We supply robot arms to companies that build automated cells for cell line development. They need a collaborative six-axis arm, with a gripper, that carries microplates between instruments.

1. Volume is 600 a year. Works cost, gripper included, should stay under 9,000 euros.
2. Reach is 1.3 m from the base axis to the last joint's axis. Payload is 10 kg at the tool flange, gripper included, anywhere in that reach.
3. The two joints nearest the base turn at 100°/s or more, the others at 150°/s or more.
4. Repeatability at the tool flange is 0.1 mm.
5. With the gripper fitted, the base turns at least 180° each way.
6. Plates have the ANSI/SLAS footprint, 127.76 x 85.48 mm, and weigh up to 0.25 kg. They stand on flat decks, and lids leave only the lowest 9 mm of the side free. Some are gripped above their 2.4 mm high flange, where they are 82 mm wide. Open fingers clear a plate by 5 mm on each side.
7. The plate's middle sits at least 190 mm ahead of the last axis, so that the wrist stays out of the instruments.
8. If power fails, neither arm nor plate may drop or tilt.
9. People work beside it. Contact must stop it.
10. The pedestal has four M8 threads on a 170 mm circle and two 8 mm pins, one round and one diamond, on a 176 mm circle, midway between threads.
11. The tool face is ISO 9409-1-50-4-M6, with 24 V, 1 A and RS485 beside it for customers' own tools.
12. Our controller gives 48 V DC, 30 A at most and 500 W in usual work, with CAN and two stop lines. The gripper has its own line from it: 24 V, 0.5 A and RS485. There is no compressed air.
13. The whole weighs under 40 kg, so that two people can mount it.
14. The arm is sealed to IP54.

The designer's answer:

## What full reach asks of each joint

The worst case is the arm stretched level with 10 kg at the flange. The tool face can then lie 1,353 mm from the shoulder axis: 625 + 595 mm of links, and 133 mm of wrist (106 and 80 mm at right angles). The payload alone asks 98.1 N x 1.353 m = 133 N m of the shoulder and 98.1 x 0.728 = 71 N m of the elbow. The links add about 106 and 41 N m, an estimate until they are weighed.

| Joint | Needs, lasting | Gives, lasting / peak | Speed | Brake at output, friction aside |
|---|---|---|---|---|
| J1, J2 | about 239 N m (J2) | 281 / 330 N m | 120°/s | 400 N m |
| J3 | about 112 N m | 114 / 150 N m | 180°/s | 200 N m |
| J4 to J6 | about 16 N m (J4) | 38 / 55 N m | 180°/s | 60 N m |

Lasting torque is the smaller of the gear's allowed average and motor torque x 100 x 0.8. For J2 the gear's 281 N m rules, for J3 the motor: 1.43 x 100 x 0.8 = 114. Peak leaves about 91 N m at J2 and 38 at J3 for acceleration.

## Links side by side, three drive sizes

The forearm runs 119 mm beside the upper arm. A forearm in the same plane would meet the upper arm when folded; this one folds back beside it, to 165° from straight, with at least 19 mm between the bands at their elbow ends. Fingers need 25 mm (ISO 13854), so the offset must grow by 6 mm to 125, which makes the elbow fitting a little heavier. It also carries the wrist and gripper 6 mm sideways, and J4 can already swing the fingers into the shoulder, so its travel has to be worked out with the new offset.

The wrist has three offset joints with the same small drive. A wrist with all axes through one point usually needs nested shafts or bevel gears, and so a second kind of drive. Against the cost aim, one drive used three times wins.

Using the large drive at the elbow too would save a size. Its gear, motor, bearing and brake weigh 3.5 kg against 1.5, which adds 2 kg x 9.81 x 0.625 m = 12 N m at the shoulder before any larger housing. So there are three sizes.

## A gear without play, and a brake that doesn't let go first

| Choice | Option | Result |
|---|---|---|
| Gear | planetary, 3 arcmin of play | 1.2 mm at 1.35 m: fails 0.1 mm |
| | strain wave, 160 to 1 | 2,000 rpm gives J2 75°/s: too slow |
| | strain wave, 50 to 1 | 3.58 x 50 x 0.8 = 143 N m: too weak for J2 |
| | **strain wave, 100 to 1** | meets torque and speed |
| Brake | pin into an eight-notch star | up to 45° of rotor, 0.45° at the output, 11 mm at full reach |
| | **spring-applied friction disc** | holds where it closes |

A crossed roller bearing carries each output. At J1, 330 N m over its 100 mm pitch circle makes 2 x 330 / 0.1 = 6.6 kN, against a rating of 42.1 kN.

Each joint has two absolute encoders. The output's 19 bits resolve 0.016 mm at 1.35 m. The motor's tells the drive where the rotor stands before the brake opens. Motor current and the difference between the two encoders show contact. At full reach, 120°/s is 2.09 x 1.353 = 2.8 m/s, a blow that hurts before the arm can stop. A scanner must slow it when someone comes near, to a speed set by measured contact forces; that costs money and cycle time.

Either stop line closes the brake first and takes the torque off afterwards, so the motor holds the joint meanwhile. When the supply fails, nothing does. Capacitors in the hollow base must feed the motors until the brakes grip, without keeping the stop lines live, which would hold the brakes open. How large they get has to be worked out.

## Wires through the joints

The motor shafts are hollow. A fixed wire bundle would rub on a shaft at up to 3,000 rpm, so a tube that turns with the slow output runs through it, with a bore of 22, 15 or 10 mm. The bus lies in it in loose waves, which take up the twist. Power runs on 4 mm² wires as far as the elbow. Beyond it two 18 AWG wires a pole are enough, behind a 15 A fuse: wrist and tool take 12 A at their ratings, and 17 A for a second at a common peak.

The gripper's own line runs outside the arm under clips. This keeps it out of the 10 mm wrist bores, at the price of some joint travel.

## Seams that carry the torque

Links join by a spigot in a socket, with radial countersunk screws under a rubber band. An outer bolted flange would stand out from the skin beside people's hands. At J1, sixteen M5 share 330 N m / 0.066 m = 5,000 N, or 313 N each. The arm's 330 N m also tilts this seam: 4 x 330 / (16 x 0.132) = 625 N on the worst screw, 700 N together. At a friction of 0.15 that takes 4.7 kN of clamping, so the tightening torque has to be worked out, also for the elbow's M3.

In the elbow fitting's forearm socket, at its row of screw holes, J3's 150 N m causes a bending stress of about 12 MPa. The holes' edges triple it to 36, under the 60 MPa or so that A356-T6 bears in fatigue.

## One motor for both fingers

A pinion between two racks moves both jaws equally, so the plate stays centred with one motor. Two motors would need matching and a second brake. The motor's 0.2 N m on a 4.5 mm pitch radius gives 0.2 / 0.0045 / 2 = 22 N a finger, and 44 N at peak. A 0.25 kg plate weighs 2.5 N. A holding brake is to keep the grip without power; its torque, and how much grip is lost before it closes, have to be worked out.

The pads move from 99 to 79 mm apart. Long fingers put the plate's middle 217.5 mm ahead of the last axis. That loads the rails: 44 N at 100 mm ahead of the upper rack's teeth and 64 mm below them puts about 230 N on each of that jaw's two carriages, 23 mm apart. Each bears 980 N.

## What 600 a year pays for

The upper arm cut from solid would start as a 21 kg billet and end below 3 kg. The cost aim rules that out, and pressure dies are dear for 600 a year.

| Pieces | Material | Process | What it asks of the shape |
|---|---|---|---|
| Base, joint housings, arms, elbow fitting | A356 | gravity die casting, machined | even walls; sand cores in arms and elbow fitting |
| Output flanges, bearing retainers, clamp discs, tool flange | 7075-T6 | turned, drilled | round |
| Motor shafts, cable tubes | stainless 420 | turned, hardened, ground | steps that fall toward the ends |
| Nut rings | C45 | turned, tapped | round |
| Rotor hubs, rear flanges | 6061-T6 | turned | round |
| Caps | PC-ABS | injection moulded | draft, even wall |
| Bands, wire clamps | NBR | compression moulded | no closed hollows |
| Gripper case, hood, back, bracket, fingers | 6061-T6 | milled | open pockets, tool radii |
| Jaws; pinion | stainless 303; brass | milled; hobbed | straight teeth |
| Cover, cheek, cable plates | 5052-H32 | laser cut | flat |
| Encoder plates | steel DC01 | laser cut, zinc plated | flat; screens the two encoders from each other |
| Pads; gaskets | NBR; foam | die cut | flat |

Gear sets, motors, bearings, brakes, encoders, rails and connectors are bought.

## Building it joint by joint

Each joint is built and run in alone: motor from the cap's end, gear and output bearing from the other, then brake, encoders and board. The joints and links are then screwed together from the base outward, and each length of bus is drawn through as its seam is made. It plugs in at the open boards; then the caps, the base cover and the gripper go on. In service, three screws free a cap and give access to the board.

## Check against the brief

| Need | Verdict |
|---|---|
| 1 Cost | not costed, which needs quotes before release; castings, one wrist drive used three times and bought gear sets serve it |
| 2 Reach | met: 1,337 mm |
| 2 Payload | to be tested: J2 has room, J3 needs about 112 of 114 N m |
| 3 Speed | met: 120 and 180°/s at rated motor speed |
| 4 Repeatability | to be tested |
| 5 Base turn | to be tested: ±360° bare, but the outside cable's slack limits it, and its length has to be worked out for ±180° |
| 6 Plates | met: 6.8 mm clear each side for 5, closes to 79 mm for 82, pads 5 mm high at the tips' sole, so 2.4 + 5 = 7.4 of 9 mm above a flange |
| 7 Plate ahead of wrist | met: 217.5 mm |
| 8 Power failure | missed so far: the joints' brakes exceed every load, but the arm sags while they close, and how far is unknown; so is the grip on the plate meanwhile |
| 9 Contact | missed so far: a blow at full speed hurts, and neither the scanner nor the lowered speed is settled; contact is to be tested at that speed. Folded, the links leave a finger 19 of the 25 mm that it needs |
| 10, 11 Interfaces | sizes met; 24 V, 1 A and RS485 at the tool to be tested |
| 12 Supply | 48 V, CAN and both stop lines met; 500 W and the gripper's 0.5 A to be tested |
| 13 Mass | to be tested: about 34.5 kg, estimated from similar arms |
| 14 IP54 | arm to be tested |

Weak spots, of which the first three stay open:

- J3 has almost no lasting margin at full reach. If the weighed links ask more than 43 N m of it, it needs a stronger motor; the gear allows 140.
- The joints can't all peak at once within 30 A, so the controller must time each path. The buyer has yet to be asked whether it can.
- The gripper limits J6 to an estimated 200° of travel, because a finger meets the wrist one way and the gripper's back the other. The model still allows ±360°, which must be cut.
- The gripper's jaw slots are open, so IP54 ends at the tool flange.

The model below has none of these changes yet, and all four hold up its release:

1. Lengthen the elbow fitting, work out J4's travel with it, and cut J6's.
2. Choose the scanner and measure the contact forces.
3. Size the energy store and the gripper's brake, and test a power cut at full reach with a plate in the grip.
4. Weigh the links for J3, settle the outside cable and the seam screws' torque, get quotes, and ask the buyer whether the controller can time each path.

design.py (build123d, millimetres) builds the pieces and their assembly, and ends with product, the parts list, where each made piece names the folder of its shop programs. Part 1 of 4:

FILE: design.py
"""Six-axis collaborative arm, 1.3 m reach and 10 kg payload, with a gripper for microplates."""
import math
from functools import cache

from build123d import *


# ---------------------------------------------------------------- links and pose
SHOULDER_HEIGHT = 180  # mounting face to J2
UPPER_ARM = 625  # J2 to J3
FOREARM = 595  # J3 to J4
ELBOW_OFFSET = 119  # the forearm steps back from the upper arm
LEAN = 22  # upper arm, back from upright
DROP = 37  # forearm, below level
GAP = 1  # between a housing's mouth and the link that its output carries
SLANT = 13  # of the rim under each cap
FIT, WIDE_FIT = 0.03, 0.1  # a spigot's clearance, off its diameter: to 100, and above
BOND = 0.05  # room for adhesive, on the diameter
SEAT = 0.02  # a bonded bearing's seat is so much wider
SNUG = 0.01  # on the diameter: a thin bearing is so much tight where its ring turns against the load, and so much free where it slides
CLAMP = 0.2  # retainer and clamp disc stand so far off their seats; their screws draw them down on an output bearing of any width within its tolerance
NIP = 0.12  # the wrist's stiffer clamp disc stands off less, and its screws draw the gap shut: from 0.05 to 0.19 its rim clamps with 8 to 23 kN, at 400 MPa at most outside the notches
ROOT = 0.4  # fillet under the clamp disc's rim
FLAT_PLAY = 0.1  # across a motor shaft's flats, in the bought hubs; in the wave generator retaining compound fills it, against backlash and fretting
LEAD = 0.5  # lead-in chamfer
EDGE = 0.3  # broken edge

# Metric screws: pitch, clearance hole, cap head diameter, key. Cap heads are class 12.9. Thread locker holds and seals them all, but for those in the plastic caps,
# which have a nylon patch and a sealing washer. The flexspline's screws are tightened crosswise: M8 to 37 N m, M6 to 15 and M4 to 4.5
PITCH = {2: 0.4, 2.5: 0.45, 3: 0.5, 4: 0.7, 5: 0.8, 6: 1, 8: 1.25}
CLEAR = {2: 2.4, 2.5: 2.9, 3: 3.4, 4: 4.5, 5: 5.5, 6: 6.6, 8: 9}
HEAD = {2: 3.8, 2.5: 4.5, 3: 5.5, 4: 7, 5: 8.5, 6: 10, 8: 13}
KEY = {2: 1.5, 2.5: 2, 3: 2.5, 4: 3, 5: 4, 6: 5, 8: 6}
BUTTON = {2.5: (4.7, 1.4), 3: (5.7, 1.65)}  # ISO 7380 head: diameter, height
SUNK_HEAD = 2.24  # ISO 10642 head, in diameters
SINK = 0.3  # a countersunk head lies this far under the face
SEAL_WASHER = {2.5: (5, 0.5), 3: (6, 0.5)}  # of nylon, tight on the screw: diameter, thickness


class Sizes:
    """A group of named sizes."""

    def __init__(self, **sizes):
        self.__dict__.update(sizes)


# ---------------------------------------------------------------- seams
# Links join by a spigot in a socket, with radial countersunk screws under a rubber band. Screws and spigots
REBATE = 1  # depth of the band's seat
BAND = Sizes(proud=0.8, over=0.7, back=0.5, stretch=0.021, most=2.2)  # above the skin, past the socket's end, behind the spigot; under size, at most
LEDGE = 1.5  # an output flange's spigot stops on it
RELIEF = 0.3  # an arm seats on its shoulder alone: its spigot ends so far short of the ledge
SET_BACK = 0.6  # the screws lie so far behind the middle of a socket, to leave metal at its end
ENTRY = round(LEAD / math.tan(math.radians(30)), 2)  # length of a socket's lead-in
# A band can't close the seam at a joint's output, so an O-ring does, in front of the screws: squeezed by 23 %, in a groove that it fills to 77 %
O_RING = Sizes(cord=1.5, deep=1.15, wide=2, start=0.8, stretch=0.015)
# Friction alone holds each seam at its joint's peak torque
SEAM_L = Sizes(name="Large", od=144, fit=132, depth=13, ring=7.5, screw=5, length=12, count=16)
SEAM_M = Sizes(name="Medium", od=110, fit=100, depth=11, ring=6.5, screw=4, length=10, count=16)
SEAM_E = Sizes(name="Elbow", od=86, fit=76, depth=9, ring=7, screw=3, length=10, count=20)
SEAM_F = Sizes(name="Forearm", od=81, fit=71, depth=9, ring=5, screw=3, length=8, count=12)
SEAM_S = Sizes(name="Small", od=75, fit=66, depth=9, ring=5, screw=3, length=8, count=8)

# ---------------------------------------------------------------- joint drives, all inside
RATIO = 100
EFFICIENCY = 0.8  # of a gear under load
AIR = 0.3  # running room between neighbours along the axis
AIR_GAP = 0.6  # rotor to stator
SWELL = 0.04  # a rotor hub grows as it is pressed on its shaft; it is turned so much smaller, to keep the room for the rotor's adhesive
BEARING_BOSS = 2.5  # wall round the front shaft bearing
READER = Sizes(deep=8, wide=15, high=4.5, nose=(1.5, 6), holes=10, screw=2, length=4, gap=0.3, angles=(90, 255))  # set with a feeler gauge
RING = Sizes(track=2, hub=3, wall=3, lip=0.6, screw=2, length=3, screw_z=-3.3)  # encoder rings: each lies with its lip on the end of its shaft
ENCODER_PLATE = 1.5  # of steel: it screens the two rings from each other
STOREY = 5  # for the motor's encoder, under that plate
# Spring washer behind the rear shaft bearing. At 1090, 1000 and 1230 MPa it presses harder than the gear's thrust at peak torque: 207, 120 and 65 N
WAVE = Sizes(fitted=1.5, drawn=1.8, free=2.5, play=0.4, modulus=206000)
FLOAT = 0.5  # the shaft's flats run so far past the brake's hub, so that the disc floats and both linings grip
TUBE = Sizes(press=0.03, boss=3.5, wall=1.5, taper=0.2, b=4)  # cable tube: its seat in the nut ring, its lead-ins, its bearing's width
BOARD = 1.6
CABLE_PLATE = 1
STUD, SHORT_STUD = 6, 5  # male end of a standoff
GROMMET = Sizes(wall=0.6, depth=4, rim=1, over=0.1, over_window=0.2)  # at the cable tube's free end, and in the drilled window to the side port
WIRE_CLAMP = Sizes(depth=5, rim=1, head=2.5, over=0.4, mouth=0.7)  # slotted rubber plug in the output's bore, which closes it on the wires; its slot's mouth in wire diameters
LIP_LEAD = 1.2  # length of a lead-in for a seal's lip
SEAL_OVER = 0.2  # a lip seal's rubber jacket is so much larger than its bore, and its lip so much smaller than its shaft
POST_ANGLE = 60  # the first of three standoffs; the side port lies at 0
GASKET = Sizes(free=3, fitted=2)  # closed-cell foam, squeezed by a third
CAP = Sizes(draft=1, boss=4.4, sink=2.7, screw=6, play=0.15, ramp=(50, 30))  # its bead laps over the housing; the lap runs out between these angles from the side port
# Plugs: pitch of the pins, how far they go into their sockets, how far they stand out, and their pins' height above the board
PLUG_HEIGHT = 2.6
XT60 = Sizes(land="XT60", pitch=7.2, depth=7.5, out=12, high=4.2)
MR30 = Sizes(land="MR30", pitch=3.5, depth=9, out=8, high=PLUG_HEIGHT)
MICRO_FIT = Sizes(land="Micro-Fit", pitch=3, depth=6, out=7.5, high=PLUG_HEIGHT, peg=(3, 4.6), pegs={3: (0,), 4: (-2.35, 2.35)})  # crimped contacts, which click into a keyed housing
GH = Sizes(land="GH", pitch=1.25, depth=0, out=2, high=PLUG_HEIGHT)
# The bus is of loose, fine-stranded wires that are made for torsion. amps: what its plugs and wires bear for good, and its fuse
TRUNK = Sizes(plug=XT60, wires=2, wire=3.4, amps=30, poles=("black", "red"))  # from the base to the elbow: 4 mm2
BRANCH = Sizes(plug=MICRO_FIT, wires=4, wire=1.8, amps=15, poles=("red", "black"))  # from the elbow on: two contacts and two wires of 18 AWG a pole
SIGNAL = Sizes(wires=4, wire=0.8, play=0.05)  # the CAN pair and the two stop lines, 28 AWG; play between all wires
SPOKE = Sizes(wide=6, rim=4, tie=2)  # cable plate


class Drive(Sizes):
    """One size of joint. z runs from the housing's mouth, where the output is, to the cap.

    Torques in N m. The gear is the high-torque series: rated for its full life at 2000 rpm, the highest average that it allows, and repeated peak.
    The joint gives for good what both motor and gear bear; limit is the peak that the drive board lets through.
    Currents at peak: the motor's amps, and onward what the board passes to the joints beyond. harness: the bus in its hollow shaft.
    The motor shaft steps down from its bearings (d) to the seal's land and the wave generator's nose, and to the tail that carries brake and encoder."""

    def __init__(self, **sizes):
        super().__init__(**sizes)
        self.gear.boss_t = round(0.084 * self.gear.pd, 1)
        self.rated = min(self.gear.average, int(self.motor.torque * RATIO * EFFICIENCY))
        self.peak = min(self.limit, self.gear.peak, int(self.motor.peak * RATIO * EFFICIENCY))
        self.motor.head = (self.motor.length - self.motor.stack) / 2
        self.z_heads = AIR + self.retainer.screw
        self.z_face = self.bearing.z + self.retainer.recess
        self.z_ledge = self.bearing.z + self.bearing.b
        self.z_split = self.z_ledge - self.disc.spigot
        self.z_cup = self.z_ledge + self.disc.t
        self.z_nut = self.z_cup + self.gear.boss_t
        self.z_floor = self.z_nut + self.nut - self.gear.out_length
        self.z_spline = self.z_cup + self.gear.cup
        self.z_web = self.z_spline + self.gear.w
        self.z_seal = self.z_web + 2
        self.z_front = self.z_seal + self.shaft.seal[1] + AIR
        self.z_stack = self.z_web + self.web + 1 + self.motor.head
        self.z_hub = self.z_stack + self.motor.stack + 1.5
        self.z_rear = self.z_stack + self.motor.stack + self.motor.head + 1
        self.z_seat = self.z_rear - 3
        self.z_brake = self.z_rear + self.rear.t
        self.z_back = self.z_brake - WAVE.fitted - self.shaft.b
        self.z_coil = self.z_brake + self.brake.length
        self.z_plate = self.z_coil + STOREY
        self.z_reader = self.z_plate + ENCODER_PLATE
        self.z_board = self.z_reader + self.posts.middle
        self.z_ring = self.z_plate - AIR
        self.z_absolute = self.z_reader + READER.high
        self.z_tail = self.z_ring - RING.lip
        self.z_cable_plate = self.z_board + BOARD + self.posts.upper
        self.z_top = self.mouth + self.top
        self.z_rim = self.mouth + self.rim
        self.z_window = self.z_seat + self.window / 2 + self.window_lift
        self.z_groove = self.z_spline - self.shaft.clip - 0.1
        self.z_shaft = self.z_groove - self.shaft.clip - 0.5
        self.z_tube = self.z_nut + 1.5
        self.z_boss = self.z_nut + self.nut + TUBE.boss
        self.z_tube_top = self.z_absolute - RING.lip
        self.board.flat = self.brake.od / 2 + 0.5
        self.posts.top = round(self.z_top - CAP.boss - self.z_cable_plate - CABLE_PLATE)
        self.solid_flange = self.flange_web == GAP + self.seam.depth


LARGE = Drive(
    name="Large", seam=SEAM_L, mouth=84, top=92, rim=55, skirt=141, room=136, web=11.5, nut=8, flange_web=14, window=20, window_lift=5,
    bearing=Sizes(d=80, od=120, b=16, pitch=100, roller=6, z=7, kn=42.1, grams=(402.4, 297.6)),
    retainer=Sizes(pcd=130, count=12, screw=4, length=12, recess=3, land=90, seal=(102, 5)),
    disc=Sizes(t=3.2, spigot=5.5, gap=CLAMP),
    gear=Sizes(size=32, od=110, w=14, pcd=100, count=16, screw=5, length=25, pd=81.28, cup=23.8, boss=52, bore=26, out_pcd=40, out_count=8,
               out_screw=8, out_length=30, rated=178, average=281, peak=433, grams=(445, 178, 230)),
    motor=Sizes(od=115, stack=25, length=38, gap_d=87, bore=72, rim=2.8, slots=24, poles=28, wire=2.6, watts=750, rpm=2000, torque=3.58, peak=4.5, amps=18,
                grams=(548.6, 370, 367)),
    dowel=Sizes(d=5, length=20, pcd=44), wave=Sizes(wide=3, t=0.7, waves=4),
    shaft=Sizes(d=40, od=52, b=7, land=38, nose=37, tail=37, flat=1, bore=30, collar=43, press=0.06, seal=(48, 4), clip=1.75, groove=35, grams=(18.6, 13.3)),
    rear=Sizes(t=7, pcd=126, screw=4, length=20, notch=34),
    brake=Sizes(od=96, length=16, pcd=86, screw=4, bolt=22, torque=4, grams=(560, 60)),
    tube=Sizes(od=25, bore=22, seal=(32, 4), bearing=32, grams=(4, 3)), rings=(51, 51),
    posts=Sizes(pcd=116, screw=3, flats=5.5, middle=7, upper=7), board=Sizes(od=128, hole=28, power=(TRUNK, 39, -5.5), motor=(MR30, 11.5), bus=-19.5, heat=24),
    cap=Sizes(wall=2.5, step=2, bead=1.6, lap=3, round=5), harness=TRUNK, speed=120, limit=330, onward=20)
MEDIUM = Drive(
    name="Medium", seam=SEAM_M, mouth=61, top=73, rim=44.5, skirt=107, room=104, web=8.5, nut=7, flange_web=4.8, window=20, window_lift=1,
    bearing=Sizes(d=60, od=90, b=13, pitch=75, roller=4.5, z=5.5, kn=24.3, grams=(173, 127)),
    retainer=Sizes(pcd=99, count=8, screw=3, length=10, recess=2.5, land=68, seal=(77, 4)),
    disc=Sizes(t=2.7, spigot=4.5, gap=CLAMP),
    gear=Sizes(size=25, od=85, w=10, pcd=75, count=16, screw=4, length=16, pd=63.5, cup=21.8, boss=40, bore=20, out_pcd=30, out_count=8,
               out_screw=6, out_length=25, rated=87, average=140, peak=204, grams=(210, 84, 110)),
    motor=Sizes(od=85, stack=13, length=24, gap_d=63, bore=51, rim=2.2, slots=18, poles=20, wire=2, watts=450, rpm=3000, torque=1.43, peak=2.1, amps=13,
                grams=(164.2, 168, 120.4)),
    dowel=Sizes(d=4, length=16, pcd=33), wave=Sizes(wide=3, t=0.7, waves=3),
    shaft=Sizes(d=30, od=42, b=7, land=28, nose=27, tail=27, flat=0.7, bore=21, collar=33, press=0.06, seal=(35, 4), clip=1.2, groove=25.6, grams=(15, 11)),
    rear=Sizes(t=7, pcd=95, screw=3, length=20, notch=32),
    brake=Sizes(od=74, length=13, pcd=66, screw=3, bolt=20, torque=2, grams=(270, 30)),
    tube=Sizes(od=17, bore=15, seal=(23, 3), bearing=23, grams=(2.3, 1.7)), rings=(41, 41),
    posts=Sizes(pcd=88, screw=3, flats=5.5, middle=7, upper=6), board=Sizes(od=97, hole=21, power=(TRUNK, 23.5, -15.5), motor=(MR30, 11.5), bus=-2, heat=24),
    cap=Sizes(wall=2.5, step=0.8, bead=1.5, lap=2.5, round=5), harness=BRANCH, speed=180, limit=150, onward=15)
SMALL = Drive(
    name="Small", seam=SEAM_S, mouth=52, top=59, rim=31.5, skirt=75, room=72, web=5.6, nut=6, flange_web=4.4, window=12, window_lift=0.8,
    bearing=Sizes(d=40, od=65, b=10, pitch=52, roller=3.8, z=4.5, kn=10.6, grams=(92.7, 67.3)),
    retainer=Sizes(pcd=70, count=8, screw=2.5, length=8, recess=2, land=45, seal=(53, 3)),
    disc=Sizes(t=3, spigot=3, gap=NIP),
    gear=Sizes(size=17, od=60, w=6.5, pcd=54, count=16, screw=3, length=12, pd=43.18, cup=21.4, boss=27.2, bore=13, out_pcd=20, out_count=8,
               out_screw=4, out_length=20, rated=31, average=51, peak=70, grams=(75, 30, 42)),
    motor=Sizes(od=60, stack=10, length=19, gap_d=43, bore=33, rim=1.8, slots=18, poles=20, wire=1.6, watts=150, rpm=3000, torque=0.48, peak=0.8, amps=5,
                grams=(67.9, 70, 53.6)),
    dowel=Sizes(d=2.5, length=12, pcd=22.6), wave=Sizes(wide=1.6, t=0.55, waves=3),
    shaft=Sizes(d=25, od=32, b=4, land=22, nose=20, tail=22, flat=0.7, bore=15, collar=27.5, press=0.05, seal=(28, 4), clip=1.2, groove=19, grams=(4, 3)),
    rear=Sizes(t=4.5, pcd=66, screw=2.5, length=16, notch=29),
    brake=Sizes(od=50, length=11, pcd=44, screw=2.5, bolt=16, torque=0.6, grams=(100, 10)),
    tube=Sizes(od=12, bore=10, seal=(16, 3), bearing=18, grams=(1.8, 1.3)), rings=(32, 24),
    posts=Sizes(pcd=58, screw=2.5, flats=5, middle=5, upper=5), board=Sizes(od=65, hole=15, power=(BRANCH, 19.5, -13.7), motor=(MICRO_FIT, 14.5), bus=1, heat=5),
    cap=Sizes(wall=2, step=0.6, bead=1.3, lap=2, round=6), harness=BRANCH, speed=180, limit=55, onward=11)

# Housings: outside diameter, side port's seam and reach from the axis, blend between the two barrels
SHOULDER = Sizes(name="Shoulder", drive=LARGE, od=148, seam=SEAM_L, port=102, blend=8, edge=1)  # J1 and J2
ELBOW = Sizes(name="Elbow", drive=MEDIUM, od=114, seam=SEAM_M, port=74, blend=4, edge=1)  # J3
FOREARM_END = Sizes(name="First wrist", drive=SMALL, od=85, seam=SEAM_F, port=66, blend=8, edge=2.5)  # J4
WRIST = Sizes(name="Wrist", drive=SMALL, od=78, seam=SEAM_S, port=53, blend=4, edge=0.5)  # J5 and J6

# ---------------------------------------------------------------- base, arms, elbow fitting and tool flange
BASE = Sizes(od=190, foot=14, height=SHOULDER_HEIGHT - LARGE.mouth - GAP, neck=72, pcd=170, bolt=8, pocket=16, dowel=8, dowel_pcd=176, dowel_depth=8,
             cover=154, cover_t=3, cover_pcd=145, cover_screw=3, cover_tap=7, pad=42, pad_face=89.5, socket_z=32, socket=25, socket_pitch=1.5, socket_tail=12)
UPPER_TUBE = Sizes(length=UPPER_ARM - SHOULDER.port - ELBOW.port, seams=(SEAM_L, SEAM_M), od=(114, 105), flare=(30, 16), wall=4.5)
FORE_TUBE = Sizes(seams=(SEAM_E, SEAM_F), od=(74, 74), flare=(34, 14), wall=4)
BEND = Sizes(port=74, drop=ELBOW_OFFSET - MEDIUM.mouth - GAP, wall=4.5, sections=7)
FORE_TUBE.length = FOREARM - BEND.port - FOREARM_END.port
# Tool face to ISO 9409-1-50-4-M6
FLANGE = Sizes(length=27, boss=63, boss_height=6.5, recess=31.5, recess_depth=6.2, pcd=50, screw=6, tap=9, dowel=6, dowel_depth=7.2, ledge=12.5, well=42, floor=19.3,
               board=58, board_pcd=51, board_screw=2.5, board_angle=22.5, socket=5, socket_z=16.5, socket_tail=6)
FLANGE.mouths = {"power": (-9.5, 1, 0), "bus": (-7, -12.5, 0), "tool": (10, 4, 270)}  # of the tool board's sockets; the last lies under it

# ---------------------------------------------------------------- gripper
# Bracket, cheek and fingers are measured from the middle of the tool face, x to the rear and z up.
# Case and mechanism are measured from the pinion's axis in the case's front face, x across
AXLE = 23  # the pinion's axis above the tool face
BRACKET = Sizes(t=7, half=40, side_end=17, rear=28, rear_half=22, pilot=3, screws=(-26, 0, 26), screw=4, dowel=12, slot=7, slot_play=0.05, slot_depth=5.5)
BACK = Sizes(x=-48, t=10, ear=32.5, relief=17, tap=11)  # the relief lets the wrist's neck pass
CASE = Sizes(length=48, half=38, top=25, bottom=-AXLE - BRACKET.t, corner=2, front=4, room=(32, -27, 16.5), pocket_r=6.5, screw=2.5, tap=7.5, socket=8, socket_at=(-1, -9), post=25, tie=28,
             land=1, land_play=0.05, groove=(34, 2, 1), groove_at=(-25, -25))
CASE.screws = [(x, y) for x in (-34.5, 34.5) for y in (11, -15)]
CASE.posts = [(x, y) for x in (-25, 25) for y in (7, -21)]
CASE.face = BACK.x - BACK.t - CASE.length
HOOD = Sizes(length=16, wall=1.5, half=31, high=23.5, pocket_r=3.5, play=0.3, sink=6)
SERVO = Sizes(d=32, length=40, pilot=12, shaft=4, flat=0.5, reach=18, holes=24, screw=2.5)
PINION = Sizes(module=0.5, teeth=18, width=6, backlash=0.06)
PINION.r = PINION.module * PINION.teeth / 2
RAIL = Sizes(length=60, w=7, h=4.8, waist=5.8, pitch=15, offset=14.5, height=8, gap=1.5, block=(22.5, 17), holes=(8, 12), sink=2.3, pair=23, play=0.2)  # miniature 7; two carriages bear each finger's leverage
RAIL.groove = RAIL.offset - RAIL.play / 2  # its groove's middle: all the play lies on the pinion's side
JAW = Sizes(length=46, t=6, outer=23, boss=(24, 7), boss_height=7, pilot=1.5, lip=1.2, holes=16, counterbore=4.4, sink=2.2, tap=8.5, stroke=5, gaps=29)
ARM = Sizes(z=RAIL.height + JAW.t + JAW.boss_height, t=10, inner=1, outer=22, tail=15, reach=50, holes=(6, 17), sink=3.5, tap=10, tongue=(6, 1.2))
FINGER = Sizes(t=8, toe=-230, level=-18, sole=-27, round=4, sink=3.5, tap=6, groove=1.5)
NEAR = Sizes(side=-1, knee=(24, 17), ankle=(-208, -202))
FAR = Sizes(side=1, knee=(8, 0), ankle=(-180, -175))
TIP = Sizes(length=28, wide=12, high=12, lip=1.5, x=-217.5, holes=11, sink=5)
# The pads, of 60 Shore A, reach down to the sole, so that they take an ANSI/SLAS microplate below its lid. They close from 99 to 79: on its flange, 85.48, or on the wall above a low one. Pads
PAD = Sizes(wide=8, high=5, t=3.5, pitch=18)
CHEEK = Sizes(t=2, outline=((-44, 35), (-44, -2), (-22, 4), (-9, -7), (17, -7), (17, 35)), screws=(-2, 11), ties=((-31, 29), (-7, 15)), tie=4, tap=7.5)
GRIP_BOARD = Sizes(half=30.5, bottom=-26, top=15.5, slot=34, corner=5, sockets=(21, -7), plug=4.2, notch=(3.5, 12))
TOOL_CABLE = 5.5

UP = (Align.CENTER, Align.CENTER, Align.MIN)
DOWN = (Align.CENTER, Align.CENTER, Align.MAX)


# ================================================================ helpers
def polar(r, angle):
    return r * math.cos(math.radians(angle)), r * math.sin(math.radians(angle))


def spigot_radius(bore):
    return (bore - (FIT if bore <= 100 else WIDE_FIT)) / 2


def circle_of(pcd, count, start=0):
    """Centres of a bolt circle."""
    return [polar(pcd / 2, start + 360 * k / count) for k in range(count)]


def chamfered(corners):
    """Corners (r, z), or (r, z, chamfer), as a plain list of points."""
    points = []
    for k, (r, z, *size) in enumerate(corners):
        for other in (corners[k - 1], corners[(k + 1) % len(corners)]) if size else ():
            share = size[0] / math.hypot(other[0] - r, other[1] - z)
            points.append((r + (other[0] - r) * share, z + (other[1] - z) * share))
        points += [] if size else [(r, z)]
    return points


def section(corners):
    """The half section of a round piece, to revolve about z."""
    with BuildSketch(Plane.XZ) as half:
        with BuildLine():
            Polyline(*chamfered(corners), close=True)
        make_face()
    return half.sketch


def ring_section(bore, od, z0, z1, edge=0):
    cut = (edge,) if edge else ()
    return section([(bore / 2, z0, *cut), (od / 2, z0, *cut), (od / 2, z1, *cut), (bore / 2, z1, *cut)])


def on_face(z, points, down=False):
    """Places for holes or screws in a face at height z that looks up, or down."""
    return [Location((x, y, z), (180 if down else 0, 0, 0)) for x, y in points]


def tap_drill(m):
    return round(m - PITCH[m], 2 if m < 3 else 1)


def tapped(m, depth):
    """A blind tapped hole at each of the current places, drilled two pitches deeper."""
    Cylinder(m / 2, depth, align=DOWN, mode=Mode.SUBTRACT)
    Cylinder(tap_drill(m) / 2, depth + 2 * PITCH[m], align=DOWN, mode=Mode.SUBTRACT)


def drilled(d, depth):
    Cylinder(d / 2, depth, align=DOWN, mode=Mode.SUBTRACT)


def countersunk(m, depth):
    """A clearance hole whose countersink takes an ISO 10642 head."""
    rim = SUNK_HEAD * m / 2 + SINK + EDGE
    drilled(CLEAR[m], depth)
    with Locations((0, 0, EDGE)):
        Cone(CLEAR[m] / 2, rim, rim - CLEAR[m] / 2, align=DOWN, mode=Mode.SUBTRACT)


def counterbored(m, sink, depth):
    drilled(CLEAR[m], depth)
    drilled(HEAD[m] + 0.5, sink)


def around(seam, r, z):
    """The radial screws' places on radius r, looking outward."""
    return [Rot(0, 0, (k + 0.5) * 360 / seam.count) * Pos(r, 0, z) * Rot(0, 90, 0) for k in range(seam.count)]


def screw_line(seam):
    """From the socket's end to its screws."""
    return seam.depth / 2 + SET_BACK


def socket_holes(seam, end):
    """end: the socket's end face, with z pointing out of it."""
    return [end * at for at in around(seam, seam.od / 2 - REBATE, -screw_line(seam))]


@cache
def socket_room(seam):
    """What a socket takes out of a link: the bore with its lead-in, and the band's seat."""
    r, seat = seam.fit / 2, seam.od / 2 - REBATE
    with BuildPart() as room:
        revolve(section([(0, 0), (r + LEAD, 0), (r, -ENTRY), (r, -seam.depth), (0, -seam.depth)]), Axis.Z)
        revolve(ring_section(2 * seat, seam.od + 1, -seam.depth - BAND.back, 0), Axis.Z)
    return room.part


def cut_socket(seam, end):
    with Locations(end):
        add(socket_room(seam), mode=Mode.SUBTRACT)
    with Locations(*socket_holes(seam, end)):
        countersunk(seam.screw, (seam.od - seam.fit) / 2)


def spigot_holes(seam, z, way=1):
    """z: where the socket ends; way: from there out of the socket."""
    return around(seam, seam.fit / 2, z - way * screw_line(seam))


def rim_height(drive, x, lift=0):
    return drive.z_rim + x * math.tan(math.radians(SLANT)) + lift / math.cos(math.radians(SLANT))


def rim_plane(drive, lift=0):
    """The slanted rim, or a plane so far above it; it rises toward the side port."""
    return Plane.XY.offset(rim_height(drive, 0, lift)).rotated((0, -SLANT, 0))


def rim_axes(r):
    """Half axes of a barrel's cut at the rim's slant."""
    return r / math.cos(math.radians(SLANT)), r


def port_end(housing):
    return Location((housing.port, 0, housing.drive.mouth), (0, 90, 0))


def posts_of(drive):
    return circle_of(drive.posts.pcd, 3, POST_ANGLE)


def reader_places(drive):
    """Each reader's sensing face: the motor's hangs under the encoder plate, the output's stands on it."""
    return [Rot(0, 0, angle) * Pos(od / 2 + READER.gap, 0, z) for angle, od, z in zip(READER.angles, drive.rings, (drive.z_plate, drive.z_reader))]


READER_HOLES = [((READER.deep + READER.nose[0]) / 2, side * READER.holes / 2) for side in (-1, 1)]


def reader_holes(drive):
    """The two of the motor's reader, and the two of the output's."""
    return [[tuple((at * Pos(x, y)).position)[:2] for x, y in READER_HOLES] for at in reader_places(drive)]


def peg_holes(mouth, poles):
    """A Micro-Fit socket snaps into holes behind its mouth."""
    (x, y, facing), (d, behind) = mouth, MICRO_FIT.peg
    with Locations(*[Pos(x, y) * Rot(0, 0, facing) * Pos(-behind, side) for side in MICRO_FIT.pegs[poles]]):
        Circle(d / 2, mode=Mode.SUBTRACT)


def sockets_of(drive):
    """The mouths of the drive board's sockets: x, y and the way that they face. Each has room in front for its plug and its wires' bend."""
    board = drive.board
    (_, *power), (_, motor_y) = board.power, board.motor
    ties, edge, wide, slim = board.hole / 2 + SPOKE.rim + 2, board.od / 2 - 3.8, board.flat - 9, board.flat - 4
    return {"shaft power": (*polar(ties + drive.harness.plug.out, 148), 328), "shaft bus": (*polar(ties + GH.out, 210), 30), "port power": (*power, 0), "port bus": (slim, board.bus, 0),
            "motor": (wide, motor_y, 0), "thermistor": (slim, board.heat, 0),
            **{name: (*polar(edge, angle), angle) for name, angle in zip(("motor encoder", "output encoder", "brake"), (*READER.angles, 225))}}


# ================================================================ joint pieces that are made
@cache
def housing_skin(housing, stock=0):
    """The two barrels and their blend, with stock on the three ends."""
    drive = housing.drive
    with BuildPart() as skin:
        with Locations((0, 0, -stock)):
            Cylinder(housing.od / 2, drive.z_top + 2 * stock, align=UP, rotation=(0, 0, 180))
        with Locations(Location((0, 0, drive.mouth), (0, 90, 0))):
            Cylinder(housing.seam.od / 2, housing.port + stock, align=UP)
        fillet(skin.edges().filter_by(GeomType.BSPLINE), housing.blend)
    return skin.part


def housing_bore(drive):
    """From the mouth: skirt, output bearing, circular spline, web with seal and front bearing, stator, rear flange."""
    shaft, motor = drive.shaft, drive.motor
    seat, boss, shoulder, z_web_top = (shaft.od + SEAT) / 2, shaft.od / 2 + BEARING_BOSS, motor.od / 2 - motor.rim + 0.7, drive.z_web + drive.web
    return [(0, 0), (drive.skirt / 2, 0), (drive.skirt / 2, drive.z_face), (drive.bearing.od / 2, drive.z_face, EDGE), (drive.bearing.od / 2, drive.z_ledge),
            (drive.gear.od / 2, drive.z_ledge, EDGE), (drive.gear.od / 2, drive.z_web), (drive.gear.pd / 2 + 1, drive.z_web), (drive.gear.pd / 2 + 1, drive.z_web + 1),
            (shaft.land / 2 + 1, drive.z_web + 1), (shaft.land / 2 + 1, drive.z_seal), (shaft.seal[0] / 2, drive.z_seal), (shaft.seal[0] / 2, drive.z_front),
            (seat, drive.z_front), (seat, drive.z_front + shaft.b, EDGE), (boss, drive.z_front + shaft.b), (boss, z_web_top), (shoulder, z_web_top),
            (shoulder, drive.z_stack), (motor.od / 2 + BOND / 2, drive.z_stack), (motor.od / 2 + BOND / 2, drive.z_seat, EDGE), (drive.room / 2, drive.z_seat),
            (drive.room / 2, drive.z_top), (0, drive.z_top)]


@cache
def port_room(housing, less=0, more=0):
    """The cored room in the side port, down to the main barrel; less takes stock off its radius, more lengthens it."""
    drive = housing.drive
    with BuildPart() as room:
        with Locations(Location((0, 0, drive.mouth), (0, 90, 0))):
            Cylinder(housing.seam.fit / 2 - LEDGE - less, housing.port + more, align=UP)
        Cylinder(housing.od / 2, drive.z_top, align=UP, rotation=(0, 0, 180), mode=Mode.SUBTRACT)
    return room.part


def engaged(drive):
    """Thread depths in the housing, for the retainer and for the rear flange."""
    return (round(drive.retainer.length - drive.z_face + drive.z_heads + 1.3), round(drive.rear.length - drive.z_brake + drive.z_seat + 1.3))


@cache
def make_housing(housing):
    drive, r = housing.drive, housing.od / 2
    with BuildPart() as body:
        add(housing_skin(housing))
        split(bisect_by=rim_plane(drive), keep=Keep.BOTTOM)
        revolve(section([(r - housing.edge, 0), (r + 1, 0), (r + 1, housing.edge + 1)]), Axis.Z, mode=Mode.SUBTRACT)
        revolve(section(housing_bore(drive)), Axis.Z, mode=Mode.SUBTRACT)
        add(port_room(housing), mode=Mode.SUBTRACT)
        cut_socket(housing.seam, port_end(housing))
        with Locations(Location((r + 1, 0, drive.z_window), (0, 90, 0))):  # cable way into the side port
            drilled(drive.window, r + 5 - drive.room / 2)
        with Locations(*on_face(drive.z_face, circle_of(drive.retainer.pcd, drive.retainer.count), down=True)):
            tapped(drive.retainer.screw, engaged(drive)[0])
        with Locations(*on_face(drive.z_web, circle_of(drive.gear.pcd, drive.gear.count), down=True)):
            drilled(drive.gear.screw, drive.web)
        with Locations(*on_face(drive.z_seat, circle_of(drive.rear.pcd, 4, 45))):
            tapped(drive.rear.screw, engaged(drive)[1])
    return body.part


@cache
def cap_dome(housing, inset=0):
    """The cap's outside, or with inset its inside, from below the rim to the top."""
    drive, lean = housing.drive, math.tan(math.radians(CAP.draft))
    r, low, top = housing.od / 2 - drive.cap.step - inset, drive.mouth, drive.z_top - inset
    with BuildPart() as dome:
        revolve(section([(0, low), (r + lean * (drive.z_rim - low), low), (r - lean * (top - drive.z_rim), top), (0, top)]), Axis.Z)
        fillet(dome.edges().filter_by(GeomType.CIRCLE).sort_by(Axis.Z)[-1], drive.cap.round - inset)
    return dome.part


def slanted_plug(drive, rings):
    """A round body between slanted faces; each ring is a radius and a height above the rim."""
    with BuildPart() as plug:
        for r, lift in rings:
            with BuildSketch(rim_plane(drive, lift)):
                Ellipse(*rim_axes(r))
        loft(ruled=True)
    return plug.part


def below_cap(housing, side):
    """All that lies under the cap's lower edge, out to side."""
    drive = housing.drive
    start, end = (polar(housing.od / 2, angle)[0] for angle in CAP.ramp)
    edge = [(x, rim_height(drive, x, lift)) for x, lift in ((-side, -drive.cap.lap), (start, -drive.cap.lap), (end, GASKET.fitted), (side, GASKET.fitted))]
    with BuildPart() as below:
        extrude(section([*edge, (side, 0), (-side, 0)]), side, both=True)
    return below.part


@cache
def cap_outside(housing):
    """The dome with the bead along its slanted edge."""
    drive, cap = housing.drive, housing.drive.cap
    r, dome, top = housing.od / 2 + CAP.play + cap.bead, housing.od / 2 - cap.step - LEAD, GASKET.fitted + cap.wall
    with BuildPart() as outside:
        add(cap_dome(housing))
        split(bisect_by=rim_plane(drive), keep=Keep.TOP)
        add(slanted_plug(drive, [(r + 0.15, -cap.lap - 1), (r, top - 1), (r - 0.8, top - 0.2), (dome, top + 0.4)]))
        add(below_cap(housing, housing.od), mode=Mode.SUBTRACT)
    return outside.part


@cache
def cap_inside(housing):
    """The room in the cap, less its three bosses, and the rebate that takes the housing's rim: a knock goes into the housing and not into the standoffs."""
    drive = housing.drive
    r, rebate = BUTTON[drive.posts.screw][0] / 2 + 0.4 + 0.7 * drive.cap.wall, housing.od / 2 + CAP.play
    with BuildPart() as inside:
        add(cap_dome(housing, drive.cap.wall))
        add(slanted_plug(drive, [(rebate + 0.12, -drive.cap.lap - 1), (rebate, GASKET.fitted)]))
        with Locations(*on_face(drive.z_top - CAP.boss, posts_of(drive))):
            Cone(r - 0.15, r, CAP.boss, align=UP, mode=Mode.SUBTRACT)
    return inside.part


@cache
def cap_screw_holes(drive):
    r = BUTTON[drive.posts.screw][0] / 2 + 0.4
    with BuildPart() as holes:
        with Locations(*on_face(drive.z_top, posts_of(drive))):
            Cone(r - 0.1, r, CAP.sink, align=DOWN)
            Cylinder(CLEAR[drive.posts.screw] / 2, CAP.boss, align=DOWN)
    return holes.part


@cache
def make_cap(housing):
    with BuildPart() as cap:
        add(cap_outside(housing))
        add(cap_inside(housing), mode=Mode.SUBTRACT)
        add(cap_screw_holes(housing.drive), mode=Mode.SUBTRACT)  # screws
    return cap.part


@cache
def make_gasket(housing):
    with BuildPart() as gasket:
        with BuildSketch():
            Ellipse(*rim_axes(housing.od / 2 - EDGE))
            Ellipse(*rim_axes(housing.drive.room / 2), mode=Mode.SUBTRACT)
        extrude(amount=GASKET.free)
    return gasket.part


def band_profile(seam):
    seat, out, low = seam.od - 2 * REBATE, seam.od / 2 + BAND.proud, -seam.depth - BAND.back
    r = (seat - min(BAND.stretch * seat, BAND.most)) / 2
    return [(r, low), (out, low, 0.6), (out, BAND.over, 0.6), (r, BAND.over)]


@cache
def make_band(seam):
    with BuildPart() as band:
        revolve(section(band_profile(seam)), Axis.Z)
    return band.part


def output_flange_profile(drive):
    """The shoulder's flange, which holds the whole arm up, is solid out to its spigot; the others are hollowed to a web."""
    seam, bearing, land, hub = drive.seam, drive.bearing, drive.retainer.land / 2, (drive.bearing.d - SNUG) / 2
    r, face, hollow, ring, top = spigot_radius(seam.fit), -GAP - seam.depth, bearing.d / 2 - 5, seam.fit / 2 - seam.ring, drive.z_split - drive.disc.gap
    web = [(hollow, face, 1)] if drive.solid_flange else [(hollow, -drive.flange_web, 1), (ring, -drive.flange_web), (ring, face, EDGE)]
    return [(r, face, LEAD), (r, -AIR, EDGE), (land, -AIR, 0.8), (land, bearing.z, LEAD), (hub, bearing.z), (hub, top, LEAD), (drive.gear.bore / 2, top, EDGE),
            (drive.gear.bore / 2, drive.z_floor, EDGE), (hollow, drive.z_floor), *web]


def output_screws(drive):
    return circle_of(drive.gear.out_pcd, drive.gear.out_count)


def output_dowels(drive):
    """Spring pins in drilled H12 holes key flange, disc and flexspline. They give way to the holes' scatter, so the nut ring's nose alone centres the stack.
    A draw bolt through the bore holds the stack while they are driven, and the screws' heads then keep them in.
    They shear at 770, 370 and 99 N m, beside the screws' friction; the brakes hold 500, 250 and 75."""
    return circle_of(drive.dowel.pcd, 4, 180 / drive.gear.out_count)


def output_holes(drive, z, depth):
    """Through holes for the output's screws and spring pins."""
    for points, d in ((output_screws(drive), CLEAR[drive.gear.out_screw]), (output_dowels(drive), drive.dowel.d)):
        with Locations(*on_face(z, points)):
            drilled(d, depth)


def o_ring_groove(seam):
    """In an output flange's spigot: the root's diameter, and the level of its middle."""
    return seam.fit - 2 * O_RING.deep, -GAP - O_RING.start - O_RING.wide / 2


@cache
def make_output_flange(drive):
    seam, (root, z), pin = drive.seam, o_ring_groove(drive.seam), drive.dowel.d / 2
    with BuildPart() as flange:
        revolve(section(output_flange_profile(drive)), Axis.Z)
        revolve(ring_section(root, seam.od, z - O_RING.wide / 2, z + O_RING.wide / 2), Axis.Z, mode=Mode.SUBTRACT)
        output_holes(drive, drive.z_split, drive.z_split - drive.z_floor)
        with Locations(*on_face(drive.z_floor, output_dowels(drive), down=True)):  # lead-in for the pins
            Cone(pin, pin + EDGE, EDGE, align=DOWN, mode=Mode.SUBTRACT)
        with Locations(*spigot_holes(seam, -GAP)):
            (tapped if drive.solid_flange else drilled)(seam.screw, seam.ring + 1)
    return flange.part


def retainer_profile(drive):
    held, bearing, face = drive.retainer, drive.bearing, drive.z_face - CLAMP
    boss, seal_z = (held.pcd - HEAD[held.screw]) / 2 - LEAD, bearing.z - AIR - held.seal[1]
    return [(held.land / 2 + 1, AIR), (boss, AIR, EDGE), (boss, drive.z_heads), (drive.skirt / 2 - 0.2, drive.z_heads), (drive.skirt / 2 - 0.2, face, EDGE),
            (bearing.od / 2, face, EDGE), (bearing.od / 2, bearing.z), (held.seal[0] / 2, bearing.z, EDGE), (held.seal[0] / 2, seal_z), (held.land / 2 + 1, seal_z)]


@cache
def make_retainer(drive):
    with BuildPart() as retainer:  # flange sealant closes its face on the housing
        revolve(section(retainer_profile(drive)), Axis.Z)
        with Locations(*on_face(drive.z_face, circle_of(drive.retainer.pcd, drive.retainer.count))):
            drilled(CLEAR[drive.retainer.screw], drive.z_face)
    return retainer.part


def clamp_disc_profile(drive):
    """It is centred on the nut ring's nose, and stands clear of the bearing's bore."""
    bore, r, rim = drive.gear.bore / 2, (drive.bearing.d - WIDE_FIT) / 2, drive.retainer.land / 2
    return [(bore, drive.z_split, EDGE), (r, drive.z_split, LEAD), (r, drive.z_ledge), (rim, drive.z_ledge, EDGE), (rim, drive.z_cup - 0.6, EDGE),
            (drive.gear.boss / 2, drive.z_cup - 0.6), (drive.gear.boss / 2, drive.z_cup), (bore, drive.z_cup, EDGE)]


@cache
def make_clamp_disc(drive):
    with BuildPart() as disc:  # flange sealant closes its faces
        revolve(section(clamp_disc_profile(drive)), Axis.Z)
        fillet(disc.edges().filter_by(GeomType.CIRCLE).filter_by_position(Axis.Z, drive.z_ledge - SNUG, drive.z_ledge + SNUG).sort_by(SortBy.RADIUS)[0], ROOT)
        output_holes(drive, drive.z_cup, drive.z_cup - drive.z_split)
    return disc.part


def nut_ring_profile(drive):
    """Its nose centres flexspline, clamp disc and output flange; the cable tube is pressed into its boss. Its face, with flange sealant, shuts the spring pins' holes off from the grease."""
    bore, nose, r, top, seat = drive.tube.bore / 2, spigot_radius(drive.gear.bore), drive.gear.boss / 2, drive.z_nut + drive.nut, drive.tube.od / 2
    return [(bore, drive.z_floor + LEAD, LEAD), (nose, drive.z_floor + LEAD, EDGE), (nose, drive.z_nut), (r, drive.z_nut, LEAD), (r, top, EDGE), (seat + TUBE.wall, top),
            (seat + TUBE.wall, drive.z_boss, EDGE), (seat, drive.z_boss, EDGE), (seat, drive.z_tube), (bore, drive.z_tube)]


@cache
def make_nut_ring(drive):
    with BuildPart() as ring:
        revolve(section(nut_ring_profile(drive)), Axis.Z)
        with Locations(*on_face(drive.z_nut + drive.nut, output_screws(drive))):
            drilled(drive.gear.out_screw, drive.nut)
    return ring.part


def cable_tube_outside(drive):
    """Ground in one: the foot that is pressed, and the length that carries seal, bearing and encoder ring."""
    foot, r = (drive.tube.od + TUBE.press) / 2, (drive.tube.od - SNUG) / 2
    return [(foot - TUBE.taper, drive.z_tube), (foot, drive.z_tube + LEAD), (foot, drive.z_boss), (r, drive.z_boss + LEAD), (r, drive.z_tube_top - LIP_LEAD), (r - TUBE.taper, drive.z_tube_top)]


@cache
def make_cable_tube(drive):
    with BuildPart() as tube:
        revolve(section([(drive.tube.bore / 2, drive.z_tube), *cable_tube_outside(drive), (drive.tube.bore / 2, drive.z_tube_top)]), Axis.Z)
    return tube.part


def strands(harness):
    """The wires of the bus: a row for the power, and beside it one for the signals. Each has its diameter, its place in the bundle, its socket."""
    rows = ((harness, 0, "power", harness.plug), (SIGNAL, -(harness.wire + SIGNAL.wire) / 2 - SIGNAL.play, "bus", GH))
    return [Sizes(d=row.wire, x=x, y=k * (row.wire + SIGNAL.play), socket=socket, plug=plug, side=k * plug.pitch, thickest=harness.wire)
            for row, x, socket, plug in rows for k in ((row.wires - 1) / 2 - n for n in range(row.wires))]


def wire_clamp_profile(drive):
    r, rim = (drive.tube.bore + WIRE_CLAMP.over) / 2, drive.tube.bore / 2 + WIRE_CLAMP.rim
    return [(0, -WIRE_CLAMP.head), (rim, -WIRE_CLAMP.head), (rim, 0), (r, 0), (r, WIRE_CLAMP.depth, LEAD), (0, WIRE_CLAMP.depth)]


@cache
def make_wire_clamp(drive):
    wires, lobes = strands(drive.harness), circle_of(drive.tube.bore + 2 * WIRE_CLAMP.rim, 2, 180 / drive.gear.out_count)
    with BuildPart() as clamp:
        revolve(section(wire_clamp_profile(drive)), Axis.Z)
        with Locations(*on_face(-WIRE_CLAMP.head, lobes)):  # they key it between the heads of the output's screws
            Cylinder(math.dist(lobes[0], output_screws(drive)[0]) - HEAD[drive.gear.out_screw] / 2 - SIGNAL.play, WIRE_CLAMP.head - LEAD, align=UP)
        with BuildSketch(Plane.XY.offset(-WIRE_CLAMP.head)):
            for outer in (wires[0], wires[-1]):  # a slot for each row
                with Locations((outer.x / 2, 0)):
                    RectangleRounded(outer.d + SIGNAL.play - outer.x, 2 * abs(outer.y) + outer.d + SIGNAL.play, 0.45 * outer.d)
            Rectangle(WIRE_CLAMP.mouth * drive.harness.wire, drive.tube.bore, align=(Align.CENTER, Align.MIN))  # the wires go in from the side
        extrude(amount=WIRE_CLAMP.head + WIRE_CLAMP.depth, mode=Mode.SUBTRACT)
    return clamp.part


def motor_shaft_profile(drive):
    """Its nose holds the seal that closes the gear's grease room on the cable tube, and its tail that tube's bearing."""
    shaft, tube = drive.shaft, drive.tube
    r, land, nose, tail, collar, bore = (d / 2 for d in (shaft.d + SNUG, shaft.land, shaft.nose - SNUG, shaft.tail - SNUG, shaft.collar, shaft.bore))
    seal, seat, stop = tube.seal[0] / 2, (tube.bearing - SNUG) / 2, collar + 1
    z_land, z_collar, z_step, z_seal, z_seat = drive.z_web - AIR, drive.z_front + shaft.b, drive.z_back + shaft.b, drive.z_shaft + tube.seal[1] + AIR, drive.z_tail - TUBE.b
    return [(seal, drive.z_shaft, EDGE), (nose, drive.z_shaft, EDGE), (nose, z_land), (land, z_land + LIP_LEAD), (land, drive.z_front), (r, drive.z_front, EDGE), (r, z_collar),
            (collar, z_collar, EDGE), (collar, drive.z_hub), (stop, drive.z_hub), (stop, drive.z_hub + 2), (collar, drive.z_hub + 2), (collar, drive.z_back, EDGE), (r, drive.z_back),
            (r, z_step, EDGE), (tail, z_step), (tail, drive.z_tail, EDGE), (seat, drive.z_tail, EDGE), (seat, z_seat), (bore, z_seat), (bore, z_seal), (seal, z_seal)]


def shaft_flats(drive):
    """Where the wave generator and the brake hub sit, each on two flats: their distance from the axis, and their two ends."""
    shaft = drive.shaft
    return ((shaft.nose - FLAT_PLAY) / 2 - shaft.flat, drive.z_shaft, drive.z_web - AIR), ((shaft.tail - FLAT_PLAY) / 2 - shaft.flat, drive.z_brake + AIR - FLOAT, drive.z_tail)


@cache
def make_motor_shaft(drive):
    shaft = drive.shaft
    with BuildPart() as body:
        revolve(section(motor_shaft_profile(drive)), Axis.Z)
        revolve(ring_section(shaft.groove, shaft.d, drive.z_groove, drive.z_spline), Axis.Z, mode=Mode.SUBTRACT)  # for a DIN 471 circlip
        for half, low, high in shaft_flats(drive):
            with Locations(*[(side * (half + shaft.d / 2), 0, low) for side in (-1, 1)]):
                Box(shaft.d, shaft.d, high - low, align=UP, mode=Mode.SUBTRACT)
    return body.part


def rotor_hub_profile(drive):
    bore, r, top = (drive.shaft.collar - drive.shaft.press) / 2, (drive.motor.bore - BOND - SWELL) / 2, drive.z_stack + drive.motor.stack
    return [(bore, drive.z_stack, LEAD), (r, drive.z_stack, LEAD), (r, top), (r + 1.5, top), (r + 1.5, drive.z_hub, EDGE), (bore, drive.z_hub, LEAD)]


@cache
def make_rotor_hub(drive):
    with BuildPart() as hub:
        revolve(section(rotor_hub_profile(drive)), Axis.Z)
    return hub.part


def rear_flange_profile(drive):
    """Its close spigot, turned to g6 in an H7 bore, centres the motor shaft, and so the wave generator. The bearing slides in its bore against the spring washer, which lies on the brake."""
    bore, r, recess = (drive.shaft.od + SNUG) / 2, (drive.room - SEAT) / 2, drive.motor.od / 2 - drive.motor.rim + 1
    return [(recess, drive.z_seat), (r, drive.z_seat, LEAD), (r, drive.z_brake, EDGE), (bore, drive.z_brake), (bore, drive.z_rear, EDGE), (recess, drive.z_rear)]


NOTCH_ROUND = 3.5


def notch_start(drive):
    return drive.brake.od / 2 + 0.5


@cache
def make_rear_flange(drive):
    with BuildPart() as flange:
        revolve(section(rear_flange_profile(drive)), Axis.Z)
        with BuildSketch(Plane.XY.offset(drive.z_seat)):  # notch for the motor leads and the bus
            with Locations((notch_start(drive), 0)):
                RectangleRounded(drive.room / 2, drive.rear.notch, NOTCH_ROUND, align=(Align.MIN, Align.CENTER))
        extrude(amount=drive.z_brake - drive.z_seat, mode=Mode.SUBTRACT)
        for points, d in ((circle_of(drive.rear.pcd, 4, 45), CLEAR[drive.rear.screw]), (circle_of(drive.brake.pcd, 3), drive.brake.screw), (posts_of(drive), drive.posts.screw)):
            with Locations(*on_face(drive.z_brake, points)):
                drilled(d, drive.z_brake - drive.z_seat)
    return flange.part


@cache
def make_encoder_plate(drive):
    with BuildPart() as plate:
        with BuildSketch():
            Circle(drive.rings[0] / 2 + READER.deep + 1)
            with PolarLocations(drive.posts.pcd / 4, 3, POST_ANGLE):
                SlotCenterToCenter(drive.posts.pcd / 2, 3 * drive.posts.screw)
            Circle(drive.tube.od / 2 + RING.wall + 1, mode=Mode.SUBTRACT)
            for points, d in zip((posts_of(drive), *reader_holes(drive)), (drive.posts.screw + 0.2, CLEAR[READER.screw], READER.screw)):
                with Locations(*points):
                    Circle(d / 2, mode=Mode.SUBTRACT)
        extrude(amount=ENCODER_PLATE)
    return plate.part


@cache
def make_drive_board(drive):
    with BuildPart() as board:
        with BuildSketch():
            Circle(drive.board.od / 2)
            Circle(drive.board.hole / 2, mode=Mode.SUBTRACT)
            with Locations((drive.board.flat, 0)):  # the leads come up past this edge
                Rectangle(drive.board.od, drive.board.od, align=(Align.MIN, Align.CENTER), mode=Mode.SUBTRACT)
            with Locations(*posts_of(drive)):
                Circle(drive.posts.screw / 2 + 0.1, mode=Mode.SUBTRACT)
            for name, plug, poles in (("shaft power", drive.harness.plug, BRANCH.wires), ("port power", drive.board.power[0].plug, BRANCH.wires), ("motor", drive.board.motor[0], 3)):
                if plug is MICRO_FIT:
                    peg_holes(sockets_of(drive)[name], poles)
        extrude(amount=BOARD)
    return board.part

@cache
def cable_plate_outline(drive):
    """A half ring just over the bus where it leaves the hollow shaft, with holes for its ties. Two of the three arms go round the sockets on the port's side."""
    inner, (x, y), half = drive.board.hole / 2 + 1, posts_of(drive)[0], SPOKE.wide / 2
    with BuildSketch() as outline:
        Circle(inner + SPOKE.rim)
        with Locations((half, 0)):
            Rectangle(drive.board.od, drive.board.od, align=(Align.MIN, Align.CENTER), mode=Mode.SUBTRACT)
        SlotCenterToCenter(2 * y, SPOKE.wide, rotation=90)
        for start, end in (((0, y), (x, y)), ((0, -y), (x, -y)), ((0, 0), posts_of(drive)[1])):
            SlotCenterPoint(Vector(start) / 2 + Vector(end) / 2, end, SPOKE.wide)
        Circle(inner, mode=Mode.SUBTRACT)
        with Locations(*posts_of(drive)):
            Circle(CLEAR[drive.posts.screw] / 2, mode=Mode.SUBTRACT)
        with Locations(*[polar(inner + SPOKE.rim / 2, angle) for angle in (120, 180, 240)]):
            Circle(SPOKE.tie / 2, mode=Mode.SUBTRACT)
    return outline.sketch


@cache
def make_cable_plate(drive):
    with BuildPart() as plate:
        extrude(cable_plate_outline(drive), CABLE_PLATE)
    return plate.part


# ================================================================ base, arms and tool flange
BASE_TOP = Pos(0, 0, BASE.height)
BASE_BOLTS = circle_of(BASE.pcd, 4, 45)
BASE_DOWELS = circle_of(BASE.dowel_pcd, 2)
BASE_COVER_SCREWS = circle_of(BASE.cover_pcd, 4)
BASE_SOCKET = Location((0, BASE.pad_face, BASE.socket_z), (-90, 0, 0))


@cache
def base_skin():
    """A foot that sweeps up into the neck, with the connector's pad at the back."""
    r, neck = BASE.od / 2, SEAM_L.od / 2
    with BuildPart() as skin:
        with BuildSketch(Plane.XZ):
            with BuildLine():
                Polyline((neck + 0.4, BASE.neck), (neck, BASE.height - SEAM_L.depth - BAND.back), (neck - 0.5, BASE.height), (0, BASE.height), (0, 0), (r, 0), (r - 0.5, BASE.foot))
                TangentArc((neck + 0.4, BASE.neck), (r - 0.5, BASE.foot), tangent=(0.04, -1))
            make_face()
        revolve(axis=Axis.Z)
        with BuildSketch(Plane.XY):
            with Locations((0, BASE.pad_face + 2.5)):
                RectangleRounded(BASE.pad, BASE.pad, 6, align=(Align.CENTER, Align.MAX))
        extrude(amount=BASE.socket_z + BASE.pad / 2, taper=2)
    return skin.part


def base_room():
    """The cored inside."""
    top = SEAM_L.fit / 2 - LEDGE
    return [(0, 0), (top + 3.5, 0), (top, BASE.height), (0, BASE.height)]


@cache
def make_base():
    with BuildPart() as base:
        add(base_skin())
        revolve(section(base_room()), Axis.Z, mode=Mode.SUBTRACT)
        cut_socket(SEAM_L, BASE_TOP)
        split(bisect_by=Plane.XZ.offset(-BASE.pad_face), keep=Keep.TOP)
        with BuildSketch(Plane.XY.offset(BASE.foot)):  # pockets for the four bolts
            with PolarLocations(BASE.pcd / 2 + BASE.pocket / 2, 4, 45):
                SlotCenterToCenter(BASE.pocket, BASE.pocket)
        extrude(amount=BASE.height, mode=Mode.SUBTRACT)
        Cylinder(BASE.cover / 2 + 0.5, BASE.cover_t + 0.5, align=UP, mode=Mode.SUBTRACT)
        with Locations(*on_face(BASE.foot, BASE_BOLTS)):
            drilled(CLEAR[BASE.bolt], BASE.foot)
        with Locations(*on_face(0, BASE_DOWELS, down=True)):
            drilled(BASE.dowel, BASE.dowel_depth)
        with Locations(*on_face(BASE.cover_t + 0.5, BASE_COVER_SCREWS, down=True)):
            tapped(BASE.cover_screw, BASE.cover_tap)
        with Locations(BASE_SOCKET):
            drilled(BASE.socket, BASE.pad_face - SEAM_L.fit / 2 + 4)
    return base.part


@cache
def make_base_cover():
    with BuildPart() as cover:
        Cylinder(BASE.cover / 2, BASE.cover_t, align=UP)
        with Locations(*on_face(0, BASE_COVER_SCREWS, down=True)):
            countersunk(BASE.cover_screw, BASE.cover_t)
    return cover.part


def tube_ends(tube):
    """For each end: its seam, tube radius, flare length, shoulder's z and the way into the tube."""
    return [(seam, od / 2, flare, z, way) for seam, od, flare, z, way in zip(tube.seams, tube.od, tube.flare, (0, tube.length), (1, -1))]


def tube_solid(tube, rows):
    """A round link. rows(end) gives the points (r, z) from the axis to the flare's start, and the radius where the flare ends."""
    with BuildPart() as solid:
        with BuildSketch(Plane.XZ):
            with BuildLine():
                joins = []
                for end in tube_ends(tube):
                    (points, r), (_, _, flare, z, way) = rows(end), end
                    Polyline(*points)
                    TangentArc((r, z + way * flare), points[-1], tangent=(0, -way))
                    joins.append((points[0], (r, z + way * flare)))
                for a, b in zip(*joins):
                    Line(a, b)
            make_face()
        revolve(axis=Axis.Z)
    return solid.part


def spigot_length(seam):
    return seam.depth - RELIEF


def spigot_profile(end):
    seam, _, _, z, way = end
    r, face = spigot_radius(seam.fit), z - way * spigot_length(seam)
    return [(0, face), (r - LEAD, face), (r, face + way * LEAD), (r, z), (seam.od / 2 - REBATE, z), (seam.od / 2 - REBATE, z + way * 2)]


def tube_room(tube, more=0):
    """The cored inside; more lengthens it past both ends."""
    def rows(end):
        seam, r, _, z, way = end
        bore, face = seam.fit / 2 - seam.ring, z - way * (spigot_length(seam) + more)
        return [(0, face), (bore, face), (bore, z)], r - tube.wall
    return tube_solid(tube, rows)


@cache
def make_arm_tube(tube):
    with BuildPart() as arm:
        add(tube_solid(tube, lambda end: (spigot_profile(end), end[1])))
        add(tube_room(tube), mode=Mode.SUBTRACT)
        for seam, _, _, z, way in tube_ends(tube):
            with Locations(*spigot_holes(seam, z, way)):
                drilled(seam.screw, seam.ring + 1)
    return arm.part


BEND_ENDS = ((SEAM_M, Location((0, 0, -BEND.drop), (180, 0, 0))), (SEAM_E, Location((BEND.port, 0, 0), (0, 90, 0))))


@cache
def bend_body(r0, r1):
    """A quarter turn from radius r0 at the elbow joint to r1 at the forearm, between the two sockets."""
    z0, x1 = -BEND.drop + SEAM_M.depth + BAND.back, BEND.port - SEAM_E.depth - BAND.back
    with BuildPart() as body:
        for k in range(BEND.sections):
            t = k / (BEND.sections - 1)
            c, s = polar(1, 90 * t)
            back, crook = Vector(x1 - (x1 + r0) * c, 0, z0 + (r1 - z0) * s), Vector(x1 - (x1 - r0) * c, 0, z0 - (r1 + z0) * s)
            with BuildSketch(Plane((back + crook) / 2, x_dir=crook - back, z_dir=(crook - back).cross(Vector(0, 1, 0)))):
                Ellipse((crook - back).length / 2, r0 + (r1 - r0) * t * t * (3 - 2 * t))
        loft()
    return body.part


def bend_rooms():
    return SEAM_M.od / 2 - BEND.wall - 2, SEAM_E.od / 2 - BEND.wall - 2


@cache
def make_elbow_fitting():
    with BuildPart() as bend:
        add(bend_body(SEAM_M.od / 2, SEAM_E.od / 2))
        add(bend_body(*bend_rooms()), mode=Mode.SUBTRACT)
        for (seam, end), room in zip(BEND_ENDS, bend_rooms()):
            with Locations(end):
                Cylinder(seam.od / 2 - REBATE, seam.depth + BAND.back, align=DOWN)
                drilled(2 * room, seam.depth + BAND.back)
            cut_socket(seam, end)
    return bend.part


FLANGE_SCREWS = circle_of(FLANGE.pcd, 4, 45)
FLANGE_DOWEL = (-FLANGE.pcd / 2, 0)
FLANGE_BOARD_SCREWS = circle_of(FLANGE.board_pcd, 4, FLANGE.board_angle)
FLANGE_SOCKET = Location((0, SEAM_S.od / 2, -FLANGE.socket_z), (-90, 0, 0))
FLANGE_TAP = 6
